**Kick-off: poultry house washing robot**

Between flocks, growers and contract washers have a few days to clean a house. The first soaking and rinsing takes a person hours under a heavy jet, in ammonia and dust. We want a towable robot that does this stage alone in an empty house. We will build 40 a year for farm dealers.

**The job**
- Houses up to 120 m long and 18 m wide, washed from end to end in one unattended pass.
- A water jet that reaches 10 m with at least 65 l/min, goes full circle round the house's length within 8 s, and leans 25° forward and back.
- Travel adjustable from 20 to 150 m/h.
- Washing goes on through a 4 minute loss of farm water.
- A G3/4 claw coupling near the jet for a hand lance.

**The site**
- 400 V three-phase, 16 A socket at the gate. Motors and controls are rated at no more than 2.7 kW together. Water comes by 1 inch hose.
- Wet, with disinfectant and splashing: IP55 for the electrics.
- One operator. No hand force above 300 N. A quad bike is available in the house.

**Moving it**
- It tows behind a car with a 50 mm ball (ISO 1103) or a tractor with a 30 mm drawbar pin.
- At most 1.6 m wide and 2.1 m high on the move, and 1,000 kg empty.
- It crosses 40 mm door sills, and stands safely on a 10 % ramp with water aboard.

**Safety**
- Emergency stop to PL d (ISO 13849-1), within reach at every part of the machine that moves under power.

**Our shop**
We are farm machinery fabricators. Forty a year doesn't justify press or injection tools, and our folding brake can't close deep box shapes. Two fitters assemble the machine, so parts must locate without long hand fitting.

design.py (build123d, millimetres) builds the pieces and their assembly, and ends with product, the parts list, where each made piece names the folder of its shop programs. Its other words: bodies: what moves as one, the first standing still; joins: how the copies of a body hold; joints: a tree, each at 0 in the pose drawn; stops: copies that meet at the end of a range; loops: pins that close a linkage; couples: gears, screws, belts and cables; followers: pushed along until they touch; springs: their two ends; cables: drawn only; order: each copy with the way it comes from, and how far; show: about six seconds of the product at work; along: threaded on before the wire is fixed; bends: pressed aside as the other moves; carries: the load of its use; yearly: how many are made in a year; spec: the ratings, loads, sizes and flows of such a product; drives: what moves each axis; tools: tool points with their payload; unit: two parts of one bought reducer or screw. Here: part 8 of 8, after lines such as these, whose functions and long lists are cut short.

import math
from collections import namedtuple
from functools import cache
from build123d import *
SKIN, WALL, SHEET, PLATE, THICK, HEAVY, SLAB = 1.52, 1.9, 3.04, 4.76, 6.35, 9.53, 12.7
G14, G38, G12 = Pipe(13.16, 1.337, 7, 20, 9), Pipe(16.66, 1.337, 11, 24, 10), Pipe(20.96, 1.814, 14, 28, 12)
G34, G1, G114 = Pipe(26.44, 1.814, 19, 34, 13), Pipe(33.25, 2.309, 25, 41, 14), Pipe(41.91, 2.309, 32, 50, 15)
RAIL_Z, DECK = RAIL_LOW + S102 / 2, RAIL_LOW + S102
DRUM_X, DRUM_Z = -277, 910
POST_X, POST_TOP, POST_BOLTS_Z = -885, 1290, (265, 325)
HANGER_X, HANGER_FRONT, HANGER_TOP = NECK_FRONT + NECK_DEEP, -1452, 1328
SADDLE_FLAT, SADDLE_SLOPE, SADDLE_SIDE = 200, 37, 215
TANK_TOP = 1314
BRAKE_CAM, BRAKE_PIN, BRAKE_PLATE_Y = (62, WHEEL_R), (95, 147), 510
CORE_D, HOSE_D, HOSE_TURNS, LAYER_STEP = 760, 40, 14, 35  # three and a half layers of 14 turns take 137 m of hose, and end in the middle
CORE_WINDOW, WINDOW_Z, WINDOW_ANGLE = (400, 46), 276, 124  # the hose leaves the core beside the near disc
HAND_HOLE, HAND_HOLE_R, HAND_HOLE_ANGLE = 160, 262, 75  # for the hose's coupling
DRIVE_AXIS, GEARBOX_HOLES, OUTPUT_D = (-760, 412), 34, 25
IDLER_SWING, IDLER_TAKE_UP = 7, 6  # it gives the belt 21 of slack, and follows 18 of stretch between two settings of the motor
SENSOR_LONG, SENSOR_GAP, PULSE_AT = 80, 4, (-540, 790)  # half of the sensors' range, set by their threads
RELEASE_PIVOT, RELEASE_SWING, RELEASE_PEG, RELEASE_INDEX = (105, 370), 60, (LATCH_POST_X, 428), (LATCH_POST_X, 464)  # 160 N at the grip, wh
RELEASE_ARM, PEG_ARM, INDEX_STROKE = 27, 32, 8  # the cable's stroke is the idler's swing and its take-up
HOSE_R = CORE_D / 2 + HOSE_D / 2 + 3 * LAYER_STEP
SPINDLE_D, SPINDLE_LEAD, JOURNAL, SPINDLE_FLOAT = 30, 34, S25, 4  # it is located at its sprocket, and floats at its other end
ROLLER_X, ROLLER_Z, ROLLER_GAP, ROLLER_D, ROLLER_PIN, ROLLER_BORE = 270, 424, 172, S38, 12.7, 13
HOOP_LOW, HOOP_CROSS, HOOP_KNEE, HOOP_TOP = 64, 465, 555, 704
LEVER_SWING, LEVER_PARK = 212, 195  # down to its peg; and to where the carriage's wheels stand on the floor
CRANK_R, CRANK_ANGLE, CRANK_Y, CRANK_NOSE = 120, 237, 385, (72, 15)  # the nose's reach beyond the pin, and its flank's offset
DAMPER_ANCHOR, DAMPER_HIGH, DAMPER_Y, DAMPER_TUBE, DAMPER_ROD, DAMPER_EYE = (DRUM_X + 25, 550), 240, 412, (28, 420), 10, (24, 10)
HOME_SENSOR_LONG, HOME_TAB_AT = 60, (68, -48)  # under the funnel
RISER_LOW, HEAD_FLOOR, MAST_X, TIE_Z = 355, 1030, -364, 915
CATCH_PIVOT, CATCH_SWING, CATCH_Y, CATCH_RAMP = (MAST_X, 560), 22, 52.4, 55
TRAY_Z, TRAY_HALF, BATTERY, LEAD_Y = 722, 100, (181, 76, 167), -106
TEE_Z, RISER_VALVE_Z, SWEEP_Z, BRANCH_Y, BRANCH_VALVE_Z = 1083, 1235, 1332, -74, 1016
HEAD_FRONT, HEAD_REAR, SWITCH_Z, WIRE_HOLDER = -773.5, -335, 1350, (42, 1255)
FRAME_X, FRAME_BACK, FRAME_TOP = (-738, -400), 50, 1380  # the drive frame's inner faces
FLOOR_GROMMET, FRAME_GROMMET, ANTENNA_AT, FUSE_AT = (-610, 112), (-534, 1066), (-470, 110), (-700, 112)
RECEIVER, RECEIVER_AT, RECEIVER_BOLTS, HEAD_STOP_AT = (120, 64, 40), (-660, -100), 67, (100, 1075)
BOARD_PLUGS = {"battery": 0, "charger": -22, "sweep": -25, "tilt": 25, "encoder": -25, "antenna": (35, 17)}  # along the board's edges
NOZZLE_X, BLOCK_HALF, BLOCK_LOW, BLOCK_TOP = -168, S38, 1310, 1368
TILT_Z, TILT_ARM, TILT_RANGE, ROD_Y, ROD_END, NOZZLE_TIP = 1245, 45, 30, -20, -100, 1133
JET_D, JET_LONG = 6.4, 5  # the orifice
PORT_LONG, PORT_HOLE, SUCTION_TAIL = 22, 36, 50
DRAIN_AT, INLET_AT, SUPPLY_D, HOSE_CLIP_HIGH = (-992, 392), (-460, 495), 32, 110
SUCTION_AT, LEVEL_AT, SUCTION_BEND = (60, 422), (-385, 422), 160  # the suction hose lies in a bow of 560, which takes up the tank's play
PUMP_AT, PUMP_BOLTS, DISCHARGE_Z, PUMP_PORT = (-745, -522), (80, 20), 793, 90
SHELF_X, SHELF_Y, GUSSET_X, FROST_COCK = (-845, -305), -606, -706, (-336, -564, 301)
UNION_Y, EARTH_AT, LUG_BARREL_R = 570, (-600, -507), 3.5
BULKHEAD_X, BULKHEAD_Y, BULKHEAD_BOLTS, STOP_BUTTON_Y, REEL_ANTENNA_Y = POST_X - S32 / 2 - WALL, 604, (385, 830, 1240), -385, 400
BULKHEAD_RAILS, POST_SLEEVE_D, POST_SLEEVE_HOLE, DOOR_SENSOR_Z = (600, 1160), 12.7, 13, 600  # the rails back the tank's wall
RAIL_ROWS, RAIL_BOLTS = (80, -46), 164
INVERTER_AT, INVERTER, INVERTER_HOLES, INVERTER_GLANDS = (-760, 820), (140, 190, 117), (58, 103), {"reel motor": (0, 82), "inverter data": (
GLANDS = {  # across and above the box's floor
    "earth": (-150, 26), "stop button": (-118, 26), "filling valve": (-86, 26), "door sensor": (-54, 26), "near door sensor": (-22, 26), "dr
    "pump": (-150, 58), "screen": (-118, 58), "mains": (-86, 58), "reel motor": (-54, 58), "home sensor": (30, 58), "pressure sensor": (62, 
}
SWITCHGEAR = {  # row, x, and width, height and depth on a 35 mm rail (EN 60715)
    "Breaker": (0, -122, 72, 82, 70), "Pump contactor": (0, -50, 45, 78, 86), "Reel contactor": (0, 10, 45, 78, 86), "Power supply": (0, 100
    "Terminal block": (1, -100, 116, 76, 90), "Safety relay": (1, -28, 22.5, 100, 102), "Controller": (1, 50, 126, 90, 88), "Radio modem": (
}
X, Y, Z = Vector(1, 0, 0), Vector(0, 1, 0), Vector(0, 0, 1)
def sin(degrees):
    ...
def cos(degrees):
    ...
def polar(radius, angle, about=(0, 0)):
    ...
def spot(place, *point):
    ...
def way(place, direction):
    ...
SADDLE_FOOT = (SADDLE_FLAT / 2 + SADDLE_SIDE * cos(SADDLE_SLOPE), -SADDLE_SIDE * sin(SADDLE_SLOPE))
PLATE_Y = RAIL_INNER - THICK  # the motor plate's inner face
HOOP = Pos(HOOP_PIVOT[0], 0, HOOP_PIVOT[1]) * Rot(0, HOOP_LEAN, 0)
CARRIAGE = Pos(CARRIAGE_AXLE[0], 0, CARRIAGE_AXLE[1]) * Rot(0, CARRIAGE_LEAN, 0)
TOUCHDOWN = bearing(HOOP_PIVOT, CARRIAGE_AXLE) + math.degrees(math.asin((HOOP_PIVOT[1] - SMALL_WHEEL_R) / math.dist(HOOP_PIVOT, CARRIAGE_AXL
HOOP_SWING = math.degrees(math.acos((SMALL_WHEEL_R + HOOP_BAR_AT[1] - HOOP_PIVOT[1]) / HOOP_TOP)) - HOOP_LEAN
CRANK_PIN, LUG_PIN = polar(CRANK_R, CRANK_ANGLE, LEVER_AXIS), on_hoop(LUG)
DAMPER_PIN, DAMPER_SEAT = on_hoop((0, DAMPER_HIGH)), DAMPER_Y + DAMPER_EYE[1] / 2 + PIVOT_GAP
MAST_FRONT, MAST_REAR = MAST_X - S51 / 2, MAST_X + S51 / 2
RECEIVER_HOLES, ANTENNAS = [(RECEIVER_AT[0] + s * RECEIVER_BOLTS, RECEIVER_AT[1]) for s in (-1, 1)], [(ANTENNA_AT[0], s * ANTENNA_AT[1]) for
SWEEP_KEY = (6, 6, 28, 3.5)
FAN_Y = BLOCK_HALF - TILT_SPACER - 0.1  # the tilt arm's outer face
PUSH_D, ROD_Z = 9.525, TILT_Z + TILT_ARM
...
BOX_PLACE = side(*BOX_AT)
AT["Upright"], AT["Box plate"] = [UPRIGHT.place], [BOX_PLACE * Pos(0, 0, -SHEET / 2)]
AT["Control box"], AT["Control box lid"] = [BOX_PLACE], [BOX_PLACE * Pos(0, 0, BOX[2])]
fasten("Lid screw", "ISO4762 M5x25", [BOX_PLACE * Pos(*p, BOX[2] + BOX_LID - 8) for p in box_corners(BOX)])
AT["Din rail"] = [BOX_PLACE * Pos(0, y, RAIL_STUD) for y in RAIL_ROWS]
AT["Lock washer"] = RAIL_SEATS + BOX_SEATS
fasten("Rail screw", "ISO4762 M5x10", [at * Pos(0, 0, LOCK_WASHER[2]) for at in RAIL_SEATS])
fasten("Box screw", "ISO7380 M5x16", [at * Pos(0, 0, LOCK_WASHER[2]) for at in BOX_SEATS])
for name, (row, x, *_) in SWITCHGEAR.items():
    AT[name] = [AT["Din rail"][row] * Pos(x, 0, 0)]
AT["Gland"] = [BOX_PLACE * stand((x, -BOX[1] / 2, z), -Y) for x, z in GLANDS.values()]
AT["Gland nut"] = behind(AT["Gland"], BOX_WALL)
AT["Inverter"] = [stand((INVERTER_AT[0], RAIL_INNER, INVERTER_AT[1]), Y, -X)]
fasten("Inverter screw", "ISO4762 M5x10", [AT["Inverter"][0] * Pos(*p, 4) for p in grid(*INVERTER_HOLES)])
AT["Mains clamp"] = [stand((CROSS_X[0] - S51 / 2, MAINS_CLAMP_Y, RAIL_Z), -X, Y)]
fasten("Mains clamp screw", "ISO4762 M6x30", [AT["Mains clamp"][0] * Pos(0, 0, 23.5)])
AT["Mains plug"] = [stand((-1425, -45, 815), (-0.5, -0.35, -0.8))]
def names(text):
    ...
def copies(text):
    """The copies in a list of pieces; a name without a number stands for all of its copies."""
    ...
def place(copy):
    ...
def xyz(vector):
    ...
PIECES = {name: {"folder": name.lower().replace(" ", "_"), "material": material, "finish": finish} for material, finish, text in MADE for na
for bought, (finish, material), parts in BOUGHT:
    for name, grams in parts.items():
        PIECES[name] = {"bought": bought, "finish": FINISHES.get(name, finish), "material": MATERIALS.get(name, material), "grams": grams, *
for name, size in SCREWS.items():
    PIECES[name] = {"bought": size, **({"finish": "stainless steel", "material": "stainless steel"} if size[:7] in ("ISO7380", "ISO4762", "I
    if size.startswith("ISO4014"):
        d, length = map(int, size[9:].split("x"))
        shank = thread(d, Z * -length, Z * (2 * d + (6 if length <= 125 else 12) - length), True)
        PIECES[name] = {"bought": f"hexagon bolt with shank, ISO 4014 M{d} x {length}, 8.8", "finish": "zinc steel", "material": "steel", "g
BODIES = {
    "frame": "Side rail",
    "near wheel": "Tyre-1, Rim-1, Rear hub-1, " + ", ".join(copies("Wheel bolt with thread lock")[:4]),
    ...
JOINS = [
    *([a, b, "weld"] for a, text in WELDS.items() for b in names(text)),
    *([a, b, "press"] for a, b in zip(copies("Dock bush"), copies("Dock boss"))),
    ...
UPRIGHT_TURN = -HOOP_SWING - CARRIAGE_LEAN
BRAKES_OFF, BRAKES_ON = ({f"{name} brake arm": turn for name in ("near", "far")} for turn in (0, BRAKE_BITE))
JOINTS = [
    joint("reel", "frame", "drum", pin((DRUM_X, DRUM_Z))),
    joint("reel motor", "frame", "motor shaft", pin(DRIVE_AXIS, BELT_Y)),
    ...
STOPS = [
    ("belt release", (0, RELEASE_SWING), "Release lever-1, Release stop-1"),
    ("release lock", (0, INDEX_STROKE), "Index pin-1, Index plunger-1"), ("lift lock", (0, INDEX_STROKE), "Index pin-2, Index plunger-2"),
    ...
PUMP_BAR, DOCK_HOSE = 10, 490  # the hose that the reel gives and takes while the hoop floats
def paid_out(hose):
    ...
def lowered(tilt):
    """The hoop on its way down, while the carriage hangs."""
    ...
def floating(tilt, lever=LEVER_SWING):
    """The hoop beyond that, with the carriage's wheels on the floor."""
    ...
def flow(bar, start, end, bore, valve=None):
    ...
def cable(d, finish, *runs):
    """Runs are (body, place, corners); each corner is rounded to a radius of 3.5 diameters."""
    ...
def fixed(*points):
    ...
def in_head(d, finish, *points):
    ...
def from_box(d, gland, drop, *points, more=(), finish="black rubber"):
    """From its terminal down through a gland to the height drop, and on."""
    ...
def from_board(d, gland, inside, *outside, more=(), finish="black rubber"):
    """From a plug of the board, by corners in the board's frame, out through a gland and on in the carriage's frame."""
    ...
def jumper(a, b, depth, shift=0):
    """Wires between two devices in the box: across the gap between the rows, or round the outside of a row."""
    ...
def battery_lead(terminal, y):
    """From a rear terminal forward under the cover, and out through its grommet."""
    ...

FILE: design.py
def supply_hose():
    """From the filling valve into seven loops on the hanger, in two layers."""
    start = mouth("Filling valve", 1)
    through = [["frame", xyz(start), [0, 0, 1]], ["frame", xyz(start + Z * (HOSE_CLIP_HIGH + 20)), [0, 0, 1]]]
    for layer, x, wide, low in COIL:
        lift = SUPPLY_D / 2 + 1 + layer * SUPPLY_D
        shoulder = (SADDLE_FOOT[0] + lift * sin(SADDLE_SLOPE), HANGER_TOP + SADDLE_FOOT[1] + lift * cos(SADDLE_SLOPE) + 6)
        loop = [(-shoulder[0], shoulder[1], 48), (-110, HANGER_TOP + lift + 4, 20), (0, HANGER_TOP + lift + 14, 0), (110, HANGER_TOP + lift + 4, -20), (*shoulder, -48), (wide, 985, -90), (0, low, 180), (-wide, 985, 90)]
        through += [["frame", [x, y, z], xyz((0, *polar(1, heading)))] for y, z, heading in loop]
    return {"d": SUPPLY_D, "finish": "black rubber", "through": through[:-1]}


def suction_hose():
    """Back from the tank in a quarter circle, and across to the pump in a long S."""
    start, end = (spot(at, Z * SUCTION_TAIL) for at in AT["Suction tail"])
    return {"d": 38, "finish": "black rubber", "through": [["frame", xyz(p), xyz(heading)] for p, heading in ((start, X), (start + (X - Y) * SUCTION_BEND, -Y), (end, -Y))]}


COIL = [(1, -1332, 378, 624), (1, -1365, 368, 624), (1, -1398, 358, 624), (0, -1431, 345, 628), (0, -1398, 324, 658), (0, -1365, 334, 658), (0, -1332, 344, 658)]  # layer, x, half width, lowest point
DUCT_Y, UNDER, INBOARD = -412, 228, -300  # cables drop inside the near rail and run under the frame
COUPLING_END, SENSOR_PLUG = spot(AT["Hose coupling"][0], Z * 30), Z * (SENSOR_LONG + 16)
TERMINALS = [spot(CARRIAGE.inverse() * at, s * 76, 22, BATTERY[2] + 5) for at in AT["Battery"] for s in (-1, 1)]
WIRE_X, THROUGH_Z = HEAD_FRONT + SHEET + 20, FRAME_GROMMET[1] - 2.5
RECEIVER_X, RECEIVER_Z = [RECEIVER_AT[0] + s * RECEIVER[0] / 2 for s in (-1, 1)], HEAD_FLOOR + SHEET + RECEIVER[2] / 2
INVERTER_ENDS = {name: spot(AT["Inverter"][0], across, -INVERTER[1] / 2 - 18, out) for name, (across, out) in INVERTER_GLANDS.items()}

# Supply rails
#   400 V, 3 phases, 16 A: mains plug, mains cable 5 x 2.5, terminal block, breaker; an earth wire of 6 mm2 goes to its own bolt on the frame, whose seat is masked, and the box is earthed by its rails.
#     Pump, 2.2 kW, 4.8 A: pump contactor, pump cable 4 x 1.5.  Reel motor, 0.37 kW, 1.1 A: reel contactor, cable 4 x 1.5 to the inverter beside the motor, screened motor cable; a data pair joins PLC and inverter.
#   24 V, 2.5 A, from the power supply, which lies behind the breaker: PLC, safety relay, radio modem, screen (10 W, with its data pair), filling valve (8 W, PLC output).
#     Drum, level and pressure sensors: PLC inputs, a cable each.  The PLC counts the drum's pulses, and slows the carriage near the hoop.
#     Home sensor: the end switch. It sees the mast in the funnel's throat, from 12 before the legs lie on the claws until the carriage is set down again; one output goes to the PLC, the other opens the reel contactor's coil.
#     Stop button, both doors' switches and the modem's stop output: both channels of the safety relay, which drops both contactors and the modem's stop input.
#     The modem's antenna stands on the bulkhead, outside the metal.
#   24 V, 10 A, from two batteries on the carriage: fuse, battery switch, stop receiver, head board (two cores: switched plus, and the receiver's minus); the charging lead lies behind the fuse, and its charger is no part of the machine.
#     Sweep motor, 2.5 A, 3.6 A peak: first bridge, its encoder on the board's inputs.  Tilt actuator, 1.3 A: second bridge, its potentiometer on an analogue input.
#     The stop receiver's relays cut the board and both drives on either stop button, on an open door, or when the radio falls silent; the head's button stops the reel too.
#     The antennas of board and receiver hang under the head's floor, outside the metal.
CABLES = [
    supply_hose(),
    suction_hose(),
    cable(38, "black rubber", fixed(mouth("Check valve", 1), (mouth("Check valve", 1).X, PUMP_AT[1], 500), (DRUM_X, -UNION_Y - 2, 560), (DRUM_X, -UNION_Y - 2, DRUM_Z - 108))),
    cable(10, "blue plastic", fixed((PUMP_AT[0] + 84, PUMP_AT[1], DECK + 40), (-560, PUMP_AT[1], DECK + 40), (-440, FROST_COCK[1], DECK + 50), (*FROST_COCK[:2], DECK + 50), mouth("Frost cock", 0))),
    cable(HOSE_D, "black plastic", ("drum", AT["Hose coupling"][1], [Z * 30, Z * 150]), ("drum", DRUM, [(*polar(CORE_D / 2 + 8, WINDOW_ANGLE + 6), WINDOW_Z)])),
    cable(HOSE_D, "black plastic", fixed((DRUM_X + 150, 0, DRUM_Z - HOSE_R - 3)), ("guide", Location(), [(ROLLER_X - 100, 0, COUPLING_END.Z + 4)]), ("carriage", Location(), [COUPLING_END])),
    cable(20, "black rubber", ("sweep", Location(), [mouth("Block tail", 1)]), ("tilt arm", Location(), [mouth("Nozzle tail", 1)])),  # textile-braided hose DN10, 20 bar, least radius 60
    cable(5, "black plastic", ("release lever", Location(), [(RELEASE_EYE[0], BOWDEN_Y, RELEASE_EYE[1])]),
          fixed((0, BOWDEN_Y, DECK + 35), (-100, BOWDEN_Y, DECK + 35), (-170, -415, 362), (-250, -380, 278), (-530, PLATE_Y - 35, 270), spot(AT["Cable stop"][0], 35, 100, 0), spot(AT["Cable stop"][0], X * 35)),
          ("idler arm", Location(), [spot(AT["Cable stop"][0], 35, -96, 0)])),
    from_box(13, "mains", 840, (None, DUCT_Y, 840), (None, DUCT_Y, 330), (None, INBOARD, UNDER), (-1318, INBOARD, UNDER - 16), (-1318, INBOARD, 470), (-1301, -59, 470), (-1301, -59, 665), (-1335, -70, 720), (-1335, 110, 720), (-1335, 110, 900), (-1350, -90, 900), (-1350, -90, 735),
             (-1352, 115, 735), (-1345, 115, 965), spot(AT["Mains plug"][0], Z * -180), more=[("mains plug", AT["Mains plug"][0], [Z * -60])], finish="light grey plastic"),
    from_box(11, "pump", 915, (None, -428, 915), (PUMP_AT[0] + 48, -428, 915)),
    *(from_box(d, name, drop, (None, y, drop), (None, y, 330), (None, INBOARD, low), (None, end.Y, low), (x, end.Y, 330), (x, end.Y, high), (end.X, end.Y, high), end)
      for d, name, drop, y, low, x, high in ((10, "reel motor", 860, DUCT_Y, UNDER, -402, 664), (6, "inverter data", 925, -400, UNDER - 24, -392, 672)) for end in [INVERTER_ENDS[name]]),
    cable(10, "black rubber", fixed(INVERTER_ENDS["motor"], (INVERTER_ENDS["motor"].X, INVERTER_ENDS["motor"].Y, DRIVE_AXIS[1] + 218), (DRIVE_AXIS[0] + 140, INVERTER_ENDS["motor"].Y, DRIVE_AXIS[1] + 218))),
    from_box(6, "filling valve", 900, (None, -395, 900), (None, -395, 300), (None, INBOARD - 40, UNDER), (-1301, INBOARD - 40, UNDER), (-1301, INBOARD - 40, 640), (-1345, -362, 640), (-1345, INLET_AT[0] + 76, 640)),
    from_box(6, "stop button", 935, (None, -372, 935), (POST_X + 26, -372, 935), (POST_X + 26, STOP_BUTTON_Y, 1185), (POST_X + 12, STOP_BUTTON_Y, 1225), (POST_X + 12, STOP_BUTTON_Y, TANK_TOP - WALL - 46)),
    from_box(6, "pressure sensor", 935, (-420, PUMP_AT[1] - 1, 935), (mouth("Discharge tee", 2).X, PUMP_AT[1] - 1, 935), spot(AT["Pressure sensor"][0], Z * 54)),
    from_box(6, "level sensor", 910, (None, -392, 910), (None, -392, 470), (-795, LEVEL_AT[0], 470), (-795, *LEVEL_AT), spot(AT["Level sensor"][0], Z * 59)),
    from_box(6, "drum sensor", 880, (None, DUCT_Y, 880), (None, DUCT_Y, 330), (None, INBOARD, UNDER), (None, 505, UNDER), (-375, 545, 400), (-375, 545, PULSE_AT[1]), (PULSE_AT[0], 545, PULSE_AT[1]), spot(AT["Drum sensor"][0], SENSOR_PLUG)),
    from_box(6, "door sensor", 890, (None, -392, 890), (None, -392, 300), (None, INBOARD, UNDER - 12), (None, 470, UNDER - 12), (-345, 505, 240), (-345, 502, DOOR_SENSOR_Z), (DRUM_X, 502, DOOR_SENSOR_Z), spot(AT["Door sensor"][0], SENSOR_PLUG)),
    from_box(6, "near door sensor", DOOR_SENSORS[1][1], (-360, -502, DOOR_SENSORS[1][1]), (DRUM_X, -502, DOOR_SENSORS[1][1]), spot(AT["Door sensor"][1], SENSOR_PLUG)),
    cable(6, "black plastic", ("frame", BOX_PLACE, [(SWITCHGEAR["Radio modem"][1] + 8, RAIL_ROWS[1] - SWITCHGEAR["Radio modem"][3] / 2, 26), (SWITCHGEAR["Radio modem"][1] + 8, -116, 26), (GLANDS["antenna"][0], -116, 26), (GLANDS["antenna"][0], -190, 26)]),
          fixed((-385, -455, 945), (-385, -420, 990), (-385, -360, 990), (-845, -360, 990), (-845, -360, 1200), (-878, -320, 1250), (-878, REEL_ANTENNA_Y, 1250), spot(AT["Reel antenna"][0], Z * -14))),
    from_box(6, "earth", 900, (None, -480, 860), (-530, -480, 440), (-530, EARTH_AT[1], DECK + LUG_BARREL_R), spot(AT["Earth lug"][0], 22, 0, LUG_BARREL_R), finish="#8fbf1f plastic"),
    from_box(6, "home sensor", 865, (None, -426, 865), (None, -426, 290), (360, -426, 290), more=[("hoop", HOOP, [(0, -426, 90), (10, -450, 380), (0, -420, HOOP_CROSS - 24), (0, -220, HOOP_CROSS - 24)]),
             ("hoop", AT["Home sensor"][0], [Z * (HOME_SENSOR_LONG + 60), Z * (HOME_SENSOR_LONG + 16)])]),
    from_box(7, "screen", 900, (None, -585, 900), (-640, -585, 900), (-640, -585, 1200), (-880, -585, 1200),
             more=[("door", Location(), [(-880, -605, 1140), (-850, -617, 1091), (-600, -621, 1091), (-215, -621, 1091), (-215, -614, 1230), (-300, -614, 1300), (-360, -470, 1305), spot(POD, 0, SCREEN_Y + 10, -100), spot(POD, 0, SCREEN_Y + 10, -28)])]),
    jumper("Terminal block", "Breaker", 16), jumper("Breaker", "Pump contactor", 16), jumper("Breaker", "Reel contactor", 26), jumper("Breaker", "Power supply", 36),
    jumper("Pump contactor", "Terminal block", 26), jumper("Reel contactor", "Terminal block", 36), jumper("Power supply", "Controller", 16),
    jumper("Safety relay", "Pump contactor", 46), jumper("Safety relay", "Reel contactor", 56, -8), jumper("Terminal block", "Safety relay", 40),
    jumper("Controller", "Radio modem", 26), jumper("Safety relay", "Radio modem", 40), jumper("Controller", "Safety relay", 16),
    in_head(4, "black plastic", TERMINALS[1], TERMINALS[1] + Z * 24, TERMINALS[2] + Z * 24, TERMINALS[2]),
    in_head(4, "red plastic", *battery_lead(0, -3), (FLOOR_GROMMET[0] - 4, FLOOR_GROMMET[1] - 2, 1000), (FLOOR_GROMMET[0] - 4, FLOOR_GROMMET[1] - 2, 1062), (FUSE_AT[0] + 6.5, FUSE_AT[1], 1062)),
    in_head(4, "red plastic", (*FUSE_AT, HEAD_FLOOR + 44), (*FUSE_AT, 1105), (WIRE_X, 66, 1150), (WIRE_X, WIRE_HOLDER[0] - 2.5, 1200), (WIRE_X, WIRE_HOLDER[0] - 2.5, SWITCH_Z - 8), (WIRE_X - 4, 18, SWITCH_Z - 8)),
    in_head(4, "red plastic", (WIRE_X - 4, 18, SWITCH_Z + 8), (WIRE_X, WIRE_HOLDER[0] + 2.5, SWITCH_Z + 8), (WIRE_X, WIRE_HOLDER[0] + 2.5, 1215), (WIRE_X - 10, -20, 1140), (WIRE_X, RECEIVER_AT[1], RECEIVER_Z + 8), (RECEIVER_X[0], RECEIVER_AT[1], RECEIVER_Z + 8)),
    from_board(6, "plus", [(62, 3, 9), (124, 3, 9)], (-658, 70, 1100), (-715, 70, 1108), (WIRE_X - 4, 62, 1108), (WIRE_X - 4, RECEIVER_AT[1] + 20, RECEIVER_Z + 8), (RECEIVER_X[0], RECEIVER_AT[1] + 20, RECEIVER_Z + 8), finish="red plastic"),
    in_head(5, "black rubber", (WIRE_X, HEAD_STOP_AT[0] - 16, HEAD_STOP_AT[1]), (WIRE_X, 55, HEAD_STOP_AT[1]), (WIRE_X - 10, 0, RECEIVER_Z - 6), (WIRE_X - 10, RECEIVER_AT[1] - 20, RECEIVER_Z - 6), (RECEIVER_X[0], RECEIVER_AT[1] - 20, RECEIVER_Z - 6)),
    in_head(3, "black plastic", (RECEIVER_X[1], ANTENNAS[1][1], RECEIVER_Z + 8), (-520, ANTENNAS[1][1], 1085), (*ANTENNAS[1], 1085), (*ANTENNAS[1], HEAD_FLOOR + 14)),
    from_board(4, "minus", [(62, -3, 9), (104, -3, 9)], (FLOOR_GROMMET[0] - 4, FLOOR_GROMMET[1] + 3, 1085), (FLOOR_GROMMET[0] - 4, FLOOR_GROMMET[1] + 3, 990), *battery_lead(3, 3)[::-1], finish="black plastic"),
    from_board(7, "charger", [(62, -22, 9), (84, -22, 9)], (FLOOR_GROMMET[0] + 3, FLOOR_GROMMET[1], 1080), (FLOOR_GROMMET[0] + 3, FLOOR_GROMMET[1], 1000), (-580, 0, 975), (-524, LEAD_Y, 965), (MAST_FRONT - 135, LEAD_Y, TRAY_Z - 5),
               more=[("charging plug", AT["Charging plug"][0], [Z * 30])]),
    from_board(6, "sweep", [(BOARD_PLUGS["sweep"], -47, 9)], (FRAME_GROMMET[0] + 4.5, 105, 1100), (FRAME_GROMMET[0] + 4.5, 100, THROUGH_Z), (FRAME_GROMMET[0] + 4.5, 0, THROUGH_Z), (FRAME_X[1] - 27, -31, THROUGH_Z), (FRAME_X[1] - 27, -31, SWEEP_Z - 175)),
    from_board(6, "tilt", [(BOARD_PLUGS["tilt"], -47, 9)], (FRAME_GROMMET[0] - 4.5, 105, 1100), (FRAME_GROMMET[0] - 4.5, 100, THROUGH_Z), (FRAME_GROMMET[0] - 4.5, 0, THROUGH_Z), (-580, 0, 1130), (-580, 0, SWEEP_Z - 39), (FRAME_X[0] + 105, 0, SWEEP_Z - 39)),
    from_board(5, "encoder", [(BOARD_PLUGS["encoder"], 47, 9), (BOARD_PLUGS["encoder"], 68, 9), (-10, 68, 42), (0, -20, 42), (0, -58, 9)], (FRAME_GROMMET[0], 95, 1104), (FRAME_GROMMET[0], 92, THROUGH_Z + 7), (FRAME_GROMMET[0], 30, THROUGH_Z + 7), (-490, 40, 1130),
               (-490, 40, FRAME_TOP - 20), (-480, 0, FRAME_TOP + 5), (FRAME_X[1] - 45.5, 0, FRAME_TOP + 5)),
    from_board(3, "antenna", [(*BOARD_PLUGS["antenna"], 4), (*BOARD_PLUGS["antenna"], 32), (50, -20, 32), (50, -58, 9)], (-565, 122, 1115), (*ANTENNA_AT, 1115), (*ANTENNA_AT, HEAD_FLOOR + 14), finish="black plastic"),
]


def put(text, towards="z", travel=150, **more):
    """Steps for a list of pieces. They come from a direction, from their own "x", "y" or "z" (or "-x" ...), or from "out" or "in" across the machine."""
    steps = []
    for name in names(text):
        ways = {}
        for copy in copies(name):
            if isinstance(towards, Vector):
                direction = towards
            elif towards in ("out", "in"):
                direction = Y * math.copysign(1, place(copy).position.Y) * (1 if towards == "out" else -1)
            else:
                direction = way(place(copy), {"x": X, "y": Y, "z": Z}[towards[-1]] * (-1 if towards[0] == "-" else 1))
            ways.setdefault(tuple(round(v, 5) + 0 for v in direction), []).append(copy)
        steps += [{"put": some, "from": list(direction), "travel": travel, **more} for direction, some in ways.items()]
    return steps


def screw(text):
    """Screws and nuts, each along its own axis; a name that ends in "bolt" brings its nuts."""
    steps = []
    for name in names(text):
        length = SCREWS[copies(name)[0].rsplit("-", 1)[0]].partition("x")[2]
        steps += put(name, "z", float(length or 14) + 2)
        if " bolt" in name and name.replace(" bolt", " nut") in NUTS:
            steps += put(name.replace(" bolt", " nut"), "z", 22)
    return steps


def unit(text, towards="z", travel=150):
    """The parts of bought units, which come together."""
    return [{**put(parts[0], towards, travel)[0], "put": list(parts)} for parts in zip(*map(copies, names(text)))]


def group(name, steps, *path):
    """Built aside, then brought in along a path, which runs from its place outward."""
    way_in = {"path": [xyz(move) for move in path]} if len(path) > 1 else {"from": xyz(path[0].normalized()), "travel": path[0].length}
    return [{"group": name, "steps": steps}, {"put": [f"@{name}"], **way_in}]


def along(copy, *path):
    return [{"put": copies(copy), "path": [xyz(move) for move in path]}]


def from_side(text, travel):
    """In from their side of the machine, and then along their own axis."""
    return [step for copy in copies(text) for step in along(copy, way(place(copy), Z) * travel, Y * math.copysign(300, place(copy).position.Y))]


def in_place(text, how):
    return [{"put": [copy], "in_place": how} for copy in copies(text)]


BACK, UP = way(CARRIAGE, X), way(CARRIAGE, Z)
CHASSIS_STEPS = [
    *put("Side rail-1", Z), *put("Cross member, Side rail-2", Y), *put("Axle tube, Dropper, Rear member", -Z, 100), *put("Corner post, Neck leg, Neck tube, Neck beam-1, Neck beam-2, Neck nose", -X),
    *put("Nose plate-1", -Z), *put("Nose plate-2, Steering sleeve, Drum stand, Bearing seat, Dock post, Far dock post, Upright", Z), *put("Latch post, Release lug, Lever peg, Guard stud, Shelf gusset, Union stay, Door rest, Box plate, Guard back", "out"), *put("Pump shelf", -Y),
    *put("Dock boss, Release stop, Drag peg, Stand stud", "in", 60), *put("Hanger post", X), *put("Hanger cap", Z), *put("Hanger back, Lashing ring", -X), *put("Hanger saddle", Z), *put("Hanger tie", -Z), *put("Motor plate, Idler stud, Cable stop-1, Spring post-2, Guard lug", -Y),
    *put("Cable stop-2, Sensor tab-1, Lock tab, Buffer block", Z), *put("Sensor tab-2", -Z, 60), *put("Tank rail", X), *put("Rating plate", -Y), *screw("Rating screw"), *put("Eye bolt", travel=30), *screw("Eye nut"), *put("Steering bush, Dock bush-1, Dock bush-3, Dock bush-4", travel=40),
    *screw(", ".join(copy for copy in copies("Bush set screw with thread lock") if copy[-1] != "2")), *put("Mains clamp", travel=30), *screw("Mains clamp screw"), *put("Earth lug", travel=20), *screw("Earth bolt"),
]
FORK_STEPS = [
    *put("Fork crown, Fork shoulder, Fork arm, Fork foot, Fork clevis", way(FORK, -X)), *put("Kingpin, Steering stop", Z), *unit("Front stub, Front hub"), *screw(", ".join(copies("Stub washer")[4:] + copies("Stub screw with thread lock")[4:])),
    *unit("Rim-3, Tyre-3", "z", 250), *put(", ".join(copies("Wheel bolt with thread lock")[8:]), travel=26),
]
HITCH_STEPS = [
    *put("Hitch channel, Tractor eye, Hitch riser, Hitch shank, Hitch grip", way(DRAWBAR, Z), 60), *put("Hitch sleeve-3, Hitch sleeve-4", "x", 45), *unit("Ball coupler, Coupler button", way(DRAWBAR, X), 140), *screw("Coupler bolt"),
]
WHEEL_STEPS = [
    *unit("Rear stub, Rear hub, Brake arm", "out"), *screw(", ".join(copies("Stub washer")[:4] + copies("Stub screw with thread lock")[:4])), *group("fork", FORK_STEPS, Z * -130), *put("Kingpin washer"), *screw("Kingpin screw with thread lock"),
    *group("drawbar", [*put("Drawbar eye"), *put("Drawbar tube, Drawbar gusset", way(DRAWBAR, X)), *put("Hitch sleeve-1, Hitch sleeve-2", "x", 45)], way(FORK, -X) * 100), *screw("Drawbar bolt"), *group("hitch", HITCH_STEPS, way(DRAWBAR, Z) * 60), *screw("Hitch bolt"),
]
TANK_STEPS = [
    *group("tank", [*put("Tank, Tank port, Lid ring", travel=40), *put("Inlet elbow", -X, 30)], Z * 1100),
    *group("bulkhead", [*put("Bulkhead"), *unit("Door hinge, Door hinge leaf", "out", 60), *group("door frame", [*put("Door post-1"), *put("Bulkhead rail, Door post-2", Y), *put("Post sleeve", "x", 35)], X * 100),
                        *screw("Bulkhead bolt"), *put("Stop button-1, Stop button contacts-1, Reel antenna, Antenna nut-3", travel=30)], Z * 1150),
    *screw("Post bolt"), *put("Strap spacer"), *group("tank strap", [*put("Tank strap"), *put("Tank pad", -Z, 30)], Z * 100), *screw("Strap screw, Strap bolt"), *put("Tank lid, Suction tail-1, Level sensor", travel=40), *put("Drain elbow", -Y, 30), *unit("Drain valve, Drain valve lever", "z", 30), *put("Drain nipple", travel=30),
    *unit("Inlet valve, Inlet valve lever", "z", 30), *put("Filling valve, Hose clip", travel=30),
    *group("pump", [*put("Pump"), *put("Suction tail-2", Y, 30), *put("Discharge tee", X, 30), *put("Check valve", -Z, 30), *put("Pressure sensor", travel=30)], Y * -300), *along("Pump bolt-2", Z * 40, Y * -250), *screw("Pump nut-2, Pump bolt-1, Pump bolt-3, Pump bolt-4"), *unit("Frost cock, Frost cock lever", -Z, 30),
]
INTO_HAND_HOLE = spot(DRUM, *polar(HAND_HOLE_R, HAND_HOLE_ANGLE), 250) - spot(AT["Hose coupling"][1], Z * 36)
DRUM_STEPS = [
    *put("Drum disc-1, Hub plate-1, Water shaft", -Y), *put("Gooseneck", Y, 700), *put("Weld nipple-3", travel=20), *put("Drum core, Drum disc-2, Hub plate-2, Drive shaft", Y, 700), *put("Drum rim, Drum rib", "out"),
    *along("Hose coupling-2", way(AT["Hose coupling"][1], Z) * 22, INTO_HAND_HOLE, Y * -200), *from_side("Vent plug", 8), *put("Drum key", "x", 20), *put("Drum pulley", Y, 250),
    *unit("Drag brake, Drag brake arm", -Y, 200), *screw("Pulley set screw-1, Drag set screw"), *unit("Pillow block, Pillow insert", "out"), *screw("Pillow set screw"),
]
REEL_STEPS = [
    *unit("Reel gearmotor, Reel gearmotor shaft", Y), *screw("Gearmotor washer, Gearmotor screw"), *put("Inverter", Y), *screw("Inverter screw"), *put("Motor key", "x", 20), *put("Motor pulley", -Y, 80), *screw("Pulley set screw-2"),
    *group("idler", [*put("Idler arm"), *put("Spring post-1", Y), *unit("Idler axle, Idler", "z", 40)], Y * -60), *put("Pivot shim-1, Pivot screw-1", travel=30), *put("Idler spring", way(AT["Idler spring"][0], Z).cross(Y), 40),
    *group("release lever", [*put("Release lever"), *put("Release handle", -Y)], Y * 200), *put("Pivot shim-5, Pivot screw-5", travel=30), *unit("Index plunger-1, Index pin-1", "z", 35),
    *group("drum", DRUM_STEPS, X * 30, Z * 10, X * 1400), *from_side("Pillow washer", 20), *put("Pillow bolt", travel=62), *from_side("Pillow nut", 26),
    # The belt hangs round the drum's shaft before the drum is lifted in, and is wound onto its pulleys with the idler swung off.
    *in_place("V belt", "wound"), *put("Guard spacer", travel=10), *put("Belt guard", X * cos(65) + Z * sin(65), 800), *put("Belt guard bolt", travel=27),
    *(step for k in (1, 2) for step in along(f"Belt guard nut-{k}", Y * -18, X * 150, Y * 300)), *screw("Belt guard nut-3, Belt guard nut-4"),
    *put("Drum sensor, Sensor nut-1", travel=55), *put("Door sensor", "out", 65), *put("Sensor nut-3, Sensor nut-4", travel=50), *unit("Rotary union, Union rotor", "z", 110),
    *group("guide", [*put("Guide block"), *put("Guide bar", -Y, 1000), *put("Guide cheek-1", -Y, 600), *group("lower roller", [*put("Roller sleeve-1"), *put("Guide roller-1", Y)], Y * 60),
                     *group("upper roller", [*put("Roller sleeve-2"), *put("Guide roller-2", Y)], Y * 60), *put("Far guide cheek", Y, 600), *screw("Guide bolt")], X * 250),
    *put("Guide bar washer", X, 80), *screw("Guide bar bolt with thread lock"), *put("Spindle", -Y, 1050), *put("Dock bush-2", travel=40), *screw("Bush set screw with thread lock-2"), *put("Follower", "-z", 40),
    *put("Drum sprocket, Spindle sprocket", Y, 60), *screw("Sprocket set screw"), *in_place("Chain", "opened"), *put("Chain guard", Y, 60), *screw("Guard screw with thread lock"), *in_place("Wound hose", "wound"),
]
HOOP_STEPS = [
    *put("Hoop tie"), *put("Hoop leg", "out"), *put("Hoop shoulder, Hoop bar, Hoop journal", way(HOOP, X)), *put("Hoop lug, Mast funnel", way(HOOP, X)), *put("Hoop leg plate, Sensor tab-3", way(HOOP, -Z)),
    *put("Claw, Claw brace, Claw tip, Hoop stud", "in"), *put("Hoop foot", "-x", 400), *screw("Hoop foot screw with thread lock"), *put("Home sensor, Sensor nut-2", travel=80),
]

LIFT_STEPS = [
    *group("crank", [*put("Crank"), *put("Crank hub", Y)], Y * -20, X * 200 + Z * 400), *along("Lock ring-1", Y * 40, X * 200 + Z * 400),
    *group("lever", [*put("Lever shaft"), *put("Lever hub", -Y), *put("Lever", "x", 40), *put("Thrust washer", Y, 1050)], Y * -1150), *put("Crank pin", travel=60), *unit("Index plunger-2, Index pin-2", "z", 35), *put("Shaft collar", Y, 30), *screw("Collar set screw"), *put("Lever plug", travel=20),
    *group("link", [*put("Lift link"), *put("Pawl peg, Pawl", Y, 30), *put("Pivot shim-3, Pivot screw-3", travel=30)], way(LINK, Y) * 60, Z * 800),
    *(step for name in ("shim", "screw") for step in along(f"Pivot {name}-2", Y * -28.5, X * 20 + Z * 50, X * 700)), *put("Hoop buffer", travel=20),
    *group("hoop", HOOP_STEPS, way(LINK, Y) * -20, way(LINK, X) * 420, X * 300), *put("Hoop spacer", X, 60), *screw("Hoop pivot bolt"), *put("Lift roller, Roller screw", travel=45),
    {"put": copies("Damper, Damper rod"), "path": [xyz(Z * -100), xyz(X * 1200)]},
    *(step for k, away in ((6, [X * 70 + Z * 40, Y * 300]), (7, [X * 700])) for name in ("shim", "screw") for step in along(f"Pivot {name}-{k}", Y * -28.5, *away)),
    *(step for k, s in ((1, -1), (2, 1)) for step in group(f"brake bar {k}", [*put(f"Brake bar-{k}"), *put(f"Spring post-{k + 4}", Y * -s)], Z * -100)),
    *put("Brake pin", travel=40), *put("Foot pin shim", -Z, 40), *put("Foot pin", travel=55), *screw("Foot pin nut"), *put("Brake spring", -Z, 40),
    *unit("Rim-1, Tyre-1", "z", 250), *unit("Rim-2, Tyre-2", "z", 250), *put(", ".join(copies("Wheel bolt with thread lock")[:8]), travel=26),
]
BOX_STEPS = [
    *put("Control box"), *put("Gland, Gland nut", travel=15),
    *(step for k in (0, 1) for step in group(f"rail {k + 1}", [*put(f"Din rail-{k + 1}"), *put(", ".join(name for name, (row, *_) in SWITCHGEAR.items() if row == k), "z", 30)], Y * -150)), *put(", ".join(copies("Lock washer")[:4]), travel=10), *screw("Rail screw"),
]
COVER_STEPS = [
    *group("control box", BOX_STEPS, Y * -150), *put(", ".join(copies("Lock washer")[4:]), travel=10), *screw("Box screw"), *put("Control box lid"), *screw("Lid screw"), *put("Door buffer", travel=20), *put("Mains plug", -X),
    *group("door", [*put("Door"), *put("Corner strap-1", travel=40), *screw(", ".join(copies("Corner screw with thread lock")[::2])), *put("Screen pod", Z), *unit("Shade hinge, Shade hinge leaf", Z, 40),
                    *put("Shade", way(SHADE_PLACE, Y), 60), *put("Shade handle", travel=30), *screw("Shade screw"), *put("Screen", travel=45), *put("Cable clip", travel=30), *screw("Clip screw, Flange bolt"),
                    *unit("Latch housing-1, Latch handle-1", "z", 40), *put("Latch nut-1", travel=30), *put("Latch cam-1", "-z", 10), *screw("Latch screw-1")], Z * 26, Y * -300),
    *group("far door", [*put("Far door"), *put("Corner strap-2", travel=40), *screw(", ".join(copies("Corner screw with thread lock")[1::2])), *unit("Latch housing-2, Latch handle-2", "z", 40), *put("Latch nut-2", travel=30),
                        *put("Latch cam-2", "-z", 10), *screw("Latch screw-2")], Z * 26, Y * 300),
    *screw("Hinge screw with thread lock"),
]
DRIVE_STEPS = [
    *put("Drive frame"), *put("Grommet-2, Board box", Y, 20), *screw("Board box screw with thread lock"), *unit("Sweep gearmotor, Sweep gearmotor shaft", -Y), *screw("Sweep gearmotor screw with thread lock"), *unit("Tilt actuator, Tilt actuator rod", -Y), *screw("Actuator screw"),
    *put("Small gland, Small gland nut", travel=10), *put("Heat pad, Head board", travel=60), *screw("Board screw with thread lock"), *put("Board box lid", travel=30), *screw("Board lid screw"),
]
HEAD_STEPS = [
    *put("Head chassis"), *put("Grommet-1", UP, 20), *put("Antenna, Antenna nut-1, Antenna nut-2, Battery switch, Battery switch knob, Wire holder, Stop button-2, Stop button contacts-2, Stop receiver", travel=30), *screw("Receiver bolt"), *put("Fuse holder, Fuse nut", travel=50), *screw("Wire holder screw"), *unit("Sweep bearing, Sweep bearing insert", "z", 40), *screw("Sweep bearing bolt"),
    *group("drive frame", DRIVE_STEPS, UP * 400), *from_side("Frame bolt", 64), *put("Frame nut", travel=22),
    *put("Yoke", UP, 80), *screw("Yoke screw"), *unit("Thrust bearing, Thrust bearing insert", "z", 20), *screw("Thrust bearing screw"),
    *group("sweep shaft", [*put("Nozzle block"), *put("Sweep shaft", -BACK, 30), *put("Push rod", -BACK, 300), *put("Block tail", -UP, 30), *screw("Block screw"), *unit("Swivel, Swivel rotor", BACK, 30)], BACK * 250),
    {"put": ["Sweep key-1"], "path": [xyz(BACK * -SWEEP_KEY[2] - BACK * 2), xyz(UP * 60)]}, *screw("Key set screw, Sweep set screw"),
]
CARRIAGE_STEPS = [
    *put("Riser, Riser cap", UP), *put("Riser foot", -UP), *put("Diagonal, Skid plate, Skid bar", -BACK), *put("Runner, Diagonal peg", -UP), *put("Mast, Mast plate", UP), *put("Mast tie, Mast gusset, Catch stud, Catch peg", Y), *put("Battery tray, Tray strut", -BACK),
    *put("Carriage leg, Leg plate, Axle pin", "out"), *put("Leg brace", UP), *put("Spring post-4", Y), *put("Weld nipple-1, Weld nipple-2, Hose coupling-1", travel=40),
    *put("Runner shoe", -UP, 50), *screw("Shoe bolt"), *unit("Carriage rim, Carriage tyre", "z", 100), *put("Axle washer", travel=20), *screw("Axle screw with thread lock"),
    *group("hook", [*put("Hook plate"), *put("Hook", -BACK)], BACK * -60), *put("Clamp plate-1", BACK, 40), *group("holder", [*put("Holder bar"), *put("Holder", BACK), *put("Clamp plate-3, Clamp plate-5", -BACK)], BACK * 60),
    *put("Clamp plate-2, Clamp plate-4", -BACK, 30), *screw("Hook bolt, Clamp bolt"),
    *put("Riser tee, Riser nipple", UP, 30), *unit("Riser valve, Riser valve lever", UP, 30), *put("Riser elbow", UP, 30), *put("Branch elbow", -Y, 30), *unit("Branch valve, Branch valve lever", -UP, 30), *put("Claw coupling", -UP, 30),
    *put("Head shim", UP, 30), *group("head", HEAD_STEPS, BACK * -30, UP * 100), *put("Head washer", travel=10), *screw("Head bolt"),
    *group("dog", [*put("Dog tongue"), *put("Dog", -Y), *put("Tilt rod", -UP), *put("Tilt pin", -Y, 30)], Y * -60), *screw("Dog screw with thread lock, Thrust set screw"),
    *group("tilt arm", [*put("Nozzle cheek"), *put("Tilt spacer, Tilt arm", Y, 30), *put("Tilt pivot", travel=26), *screw("Tilt pivot nut"), *put("Nozzle tail", UP, 15), *put("Nozzle", -UP, 30)], Y * -80), *screw("Cheek screw"),
    *group("hood", [*put("Hood side"), *put("Hood rib, Far hood side", Y, 200)], UP * 720), *screw("Hood screw with thread lock"),
    *(step for copy in copies("Battery") for step in along(copy, UP * 25, BACK * -450)), *group("battery strap", [*put("Battery strap"), *put("Battery pad", -UP, 180)], UP * 25, BACK * -350),
    *group("battery cover", [*put("Battery cover"), *put("Battery cover side", Y, 30), *put("Grommet-3", travel=20)], UP * 3, BACK * -350), *along("Battery bolt", UP * 20, BACK * -350), *screw("Battery nut"), *unit("Charging plug, Plug cap", "z", 40),
]

CATCH_STEPS = [*group("catch", [*put("Catch"), *put("Spring post-3", -Y)], Y * 150, Z * 1000), *(step for name in ("shim", "screw") for step in along(f"Pivot {name}-4", Y * 150, Z * 1000)), *along("Catch spring-1", way(AT["Catch spring"][0], Z).cross(Y) * -20, Y * 100)]
# The pieces of a weldment are welded in a jig and galvanised before anything is fitted to them; their steps stand first in each list
ORDER = [*CHASSIS_STEPS, *WHEEL_STEPS, *TANK_STEPS, *REEL_STEPS, *LIFT_STEPS, *COVER_STEPS, *group("carriage", CARRIAGE_STEPS, BACK * 900), *CATCH_STEPS]

product = {
    "name": "Poultry house washing robot",
    "yearly": 40,
    "pieces": PIECES,
    "bodies": {name: copies(text) for name, text in BODIES.items()},
    "joins": JOINS,
    "joints": JOINTS,
    "stops": [{"joint": name, "at": at, "between": names(text)} for name, ends, text in STOPS for at in ends],
    "loops": [
        {"between": ["lift roller", "hoop"], "at": [LUG_PIN[0], CRANK_Y, LUG_PIN[1]], "axis": [0, 1, 0]},
        {"between": ["damper rod", "hoop"], "at": [DAMPER_PIN[0], DAMPER_Y, DAMPER_PIN[1]], "axis": [0, 1, 0]},
        *({"between": [f"{name} brake bar", f"{name} brake arm"], "type": "slot", "at": [BRAKE_PIN[0], s * (BAR_INNER + THICK / 2), BRAKE_PIN[1]], "axis": [0, 1, 0], "along": xyz(way(AT["Brake bar"][0], X))} for name, s in (("near", -1), ("far", 1))),
        {"between": ["tilt arm", "push rod"], "type": "slot", "at": xyz(spot(CARRIAGE, NOZZLE_X, SHEET / 2 - FAN_Y, ROD_Z)), "axis": [0, 1, 0], "along": xyz(way(CARRIAGE, Z))},
        {"between": ["actuator rod", "push rod"], "at": xyz(spot(SWEEP, Z * THRUST_X)), "axis": xyz(way(SWEEP, Z))},
    ],
    "couples": [
        {"follows": "reel motor", "drive": "reel", "between": ["Motor pulley-1", "Drum pulley-1"], "belt": "V belt-1"},
        {"follows": "spindle", "drive": "reel", "between": ["Spindle sprocket-1", "Drum sprocket-1"], "belt": "Chain-1"},
        {"follows": "guide", "drive": "spindle", "ratio": SPINDLE_LEAD / 360, "between": ["Follower-1", "Spindle-1"], "unit": True},  # the follower turns back at each end; the ratio is that of one stroke
        {"follows": "idler arm", "drive": "belt release", "ratio": IDLER_SWING / RELEASE_SWING, "cable": True},
    ],
    "followers": [{"joint": "pawl", "between": ["Pawl-1", "Crank-1"], "toward": -1}],
    "bends": [["V belt-1", "Idler-1"], ["Hoop buffer-1", "Hoop tie-1"]],
    "springs": [
        *({"copy": f"Brake spring-{k}", "from": [f"{name} brake bar", xyz(a)], "to": [f"{name} brake arm", xyz(b)]} for k, name, (a, b) in zip((1, 2), ("near", "far"), BRAKE_SPRING_ENDS)),
        {"copy": "Idler spring-1", "from": ["idler arm", xyz(SPRING_ENDS[0])], "to": ["frame", xyz(SPRING_ENDS[1])]},
        {"copy": "Catch spring-1", "from": ["catch", xyz(CATCH_SPRING_ENDS[0])], "to": ["carriage", xyz(CATCH_SPRING_ENDS[1])]},
    ],
    "drives": [  # each holds its load by a self-locking worm or screw
        {"joint": "reel", "by": ["Reel gearmotor-1", "Reel gearmotor shaft-1"], "rated": 550, "peak": 700, "speed": 7},
        {"joint": "sweep", "by": ["Sweep gearmotor-1", "Sweep gearmotor shaft-1"], "rated": 20, "peak": 30, "speed": 60},
        {"joint": "tilt", "by": ["Tilt actuator-1", "Tilt actuator rod-1"], "rated": 15, "peak": 18, "speed": 15},
    ],
    "tools": [{"on": "Nozzle-1", "at": xyz(spot(CARRIAGE, NOZZLE_X, 0, NOZZLE_TIP)), "payload_kg": 5.4}],
    "cables": CABLES,
    "order": ORDER,
    "show": [
        {"move": {"lift lock": INDEX_STROKE, **BRAKES_OFF}, "seconds": 0.2},
        {"move": {**lowered(20), **BRAKES_OFF}, "seconds": 0.5, "steady": True},
        {"move": {**lowered(TOUCHDOWN), **BRAKES_ON}, "seconds": 0.3, "steady": True},
        *({"move": floating(TOUCHDOWN, lever), "seconds": 0.07, "steady": True} for lever in (LEVER_SWING - 10, LEVER_SWING)),
        *({"move": floating(tilt), "seconds": 0.07, "steady": True} for tilt in (*range(31, 44, 2), 44.5, 46, 47, HOOP_SWING)),
        {"move": {"travel.turn": UPRIGHT_TURN}, "seconds": 0.1, "steady": True},
        {"move": {"lift lock": 0, "catch": CATCH_SWING}, "seconds": 0.3},
        {"move": {**paid_out(2400), "riser valve": 90}, "seconds": 1.2},
        {"move": {**paid_out(2000), "sweep": 150, "tilt": 25}, "seconds": 1.2, "steady": True},
        {"move": {**paid_out(1400), "sweep": -150, "tilt": -25}, "seconds": 1.8, "steady": True},
    ],
    "carries": [{"on": ["Tank-1"], "newtons": 4000}],  # 400 l of water
    "spec": {
        "size": [None, 1500, 1800], "grams": 800000, "volts": 400, "watts": 2700, "ip": 55, "use": "outdoor, wet",
        "loads": [{"joint": "reel", "newton_metres": 550}, {"in": "Riser-1", "bar": PUMP_BAR}, {"in": "Diagonal-1", "bar": PUMP_BAR}, {"in": "Gooseneck-1", "bar": PUMP_BAR}],
        "flows": [
            flow(3, mouth("Filling valve", 1) - Z * 30, PORTS[1].position, G34.bore, "inlet valve"),
            flow(0.1, PORTS[0].position, spot(AT["Drain nipple"][0], Z * 8), G38.bore, "drain valve"),
            flow(PUMP_BAR, spot(AT["Rotary union"][0], 0, -70, UNION_OUT), spot(AT["Hose coupling"][1], Z * 5), G34.bore),
            flow(PUMP_BAR, spot(AT["Hose coupling"][0], Z * 5), mouth("Block tail", 1) + UP * 8, JET_D, "riser valve"),
        ],
    },
}
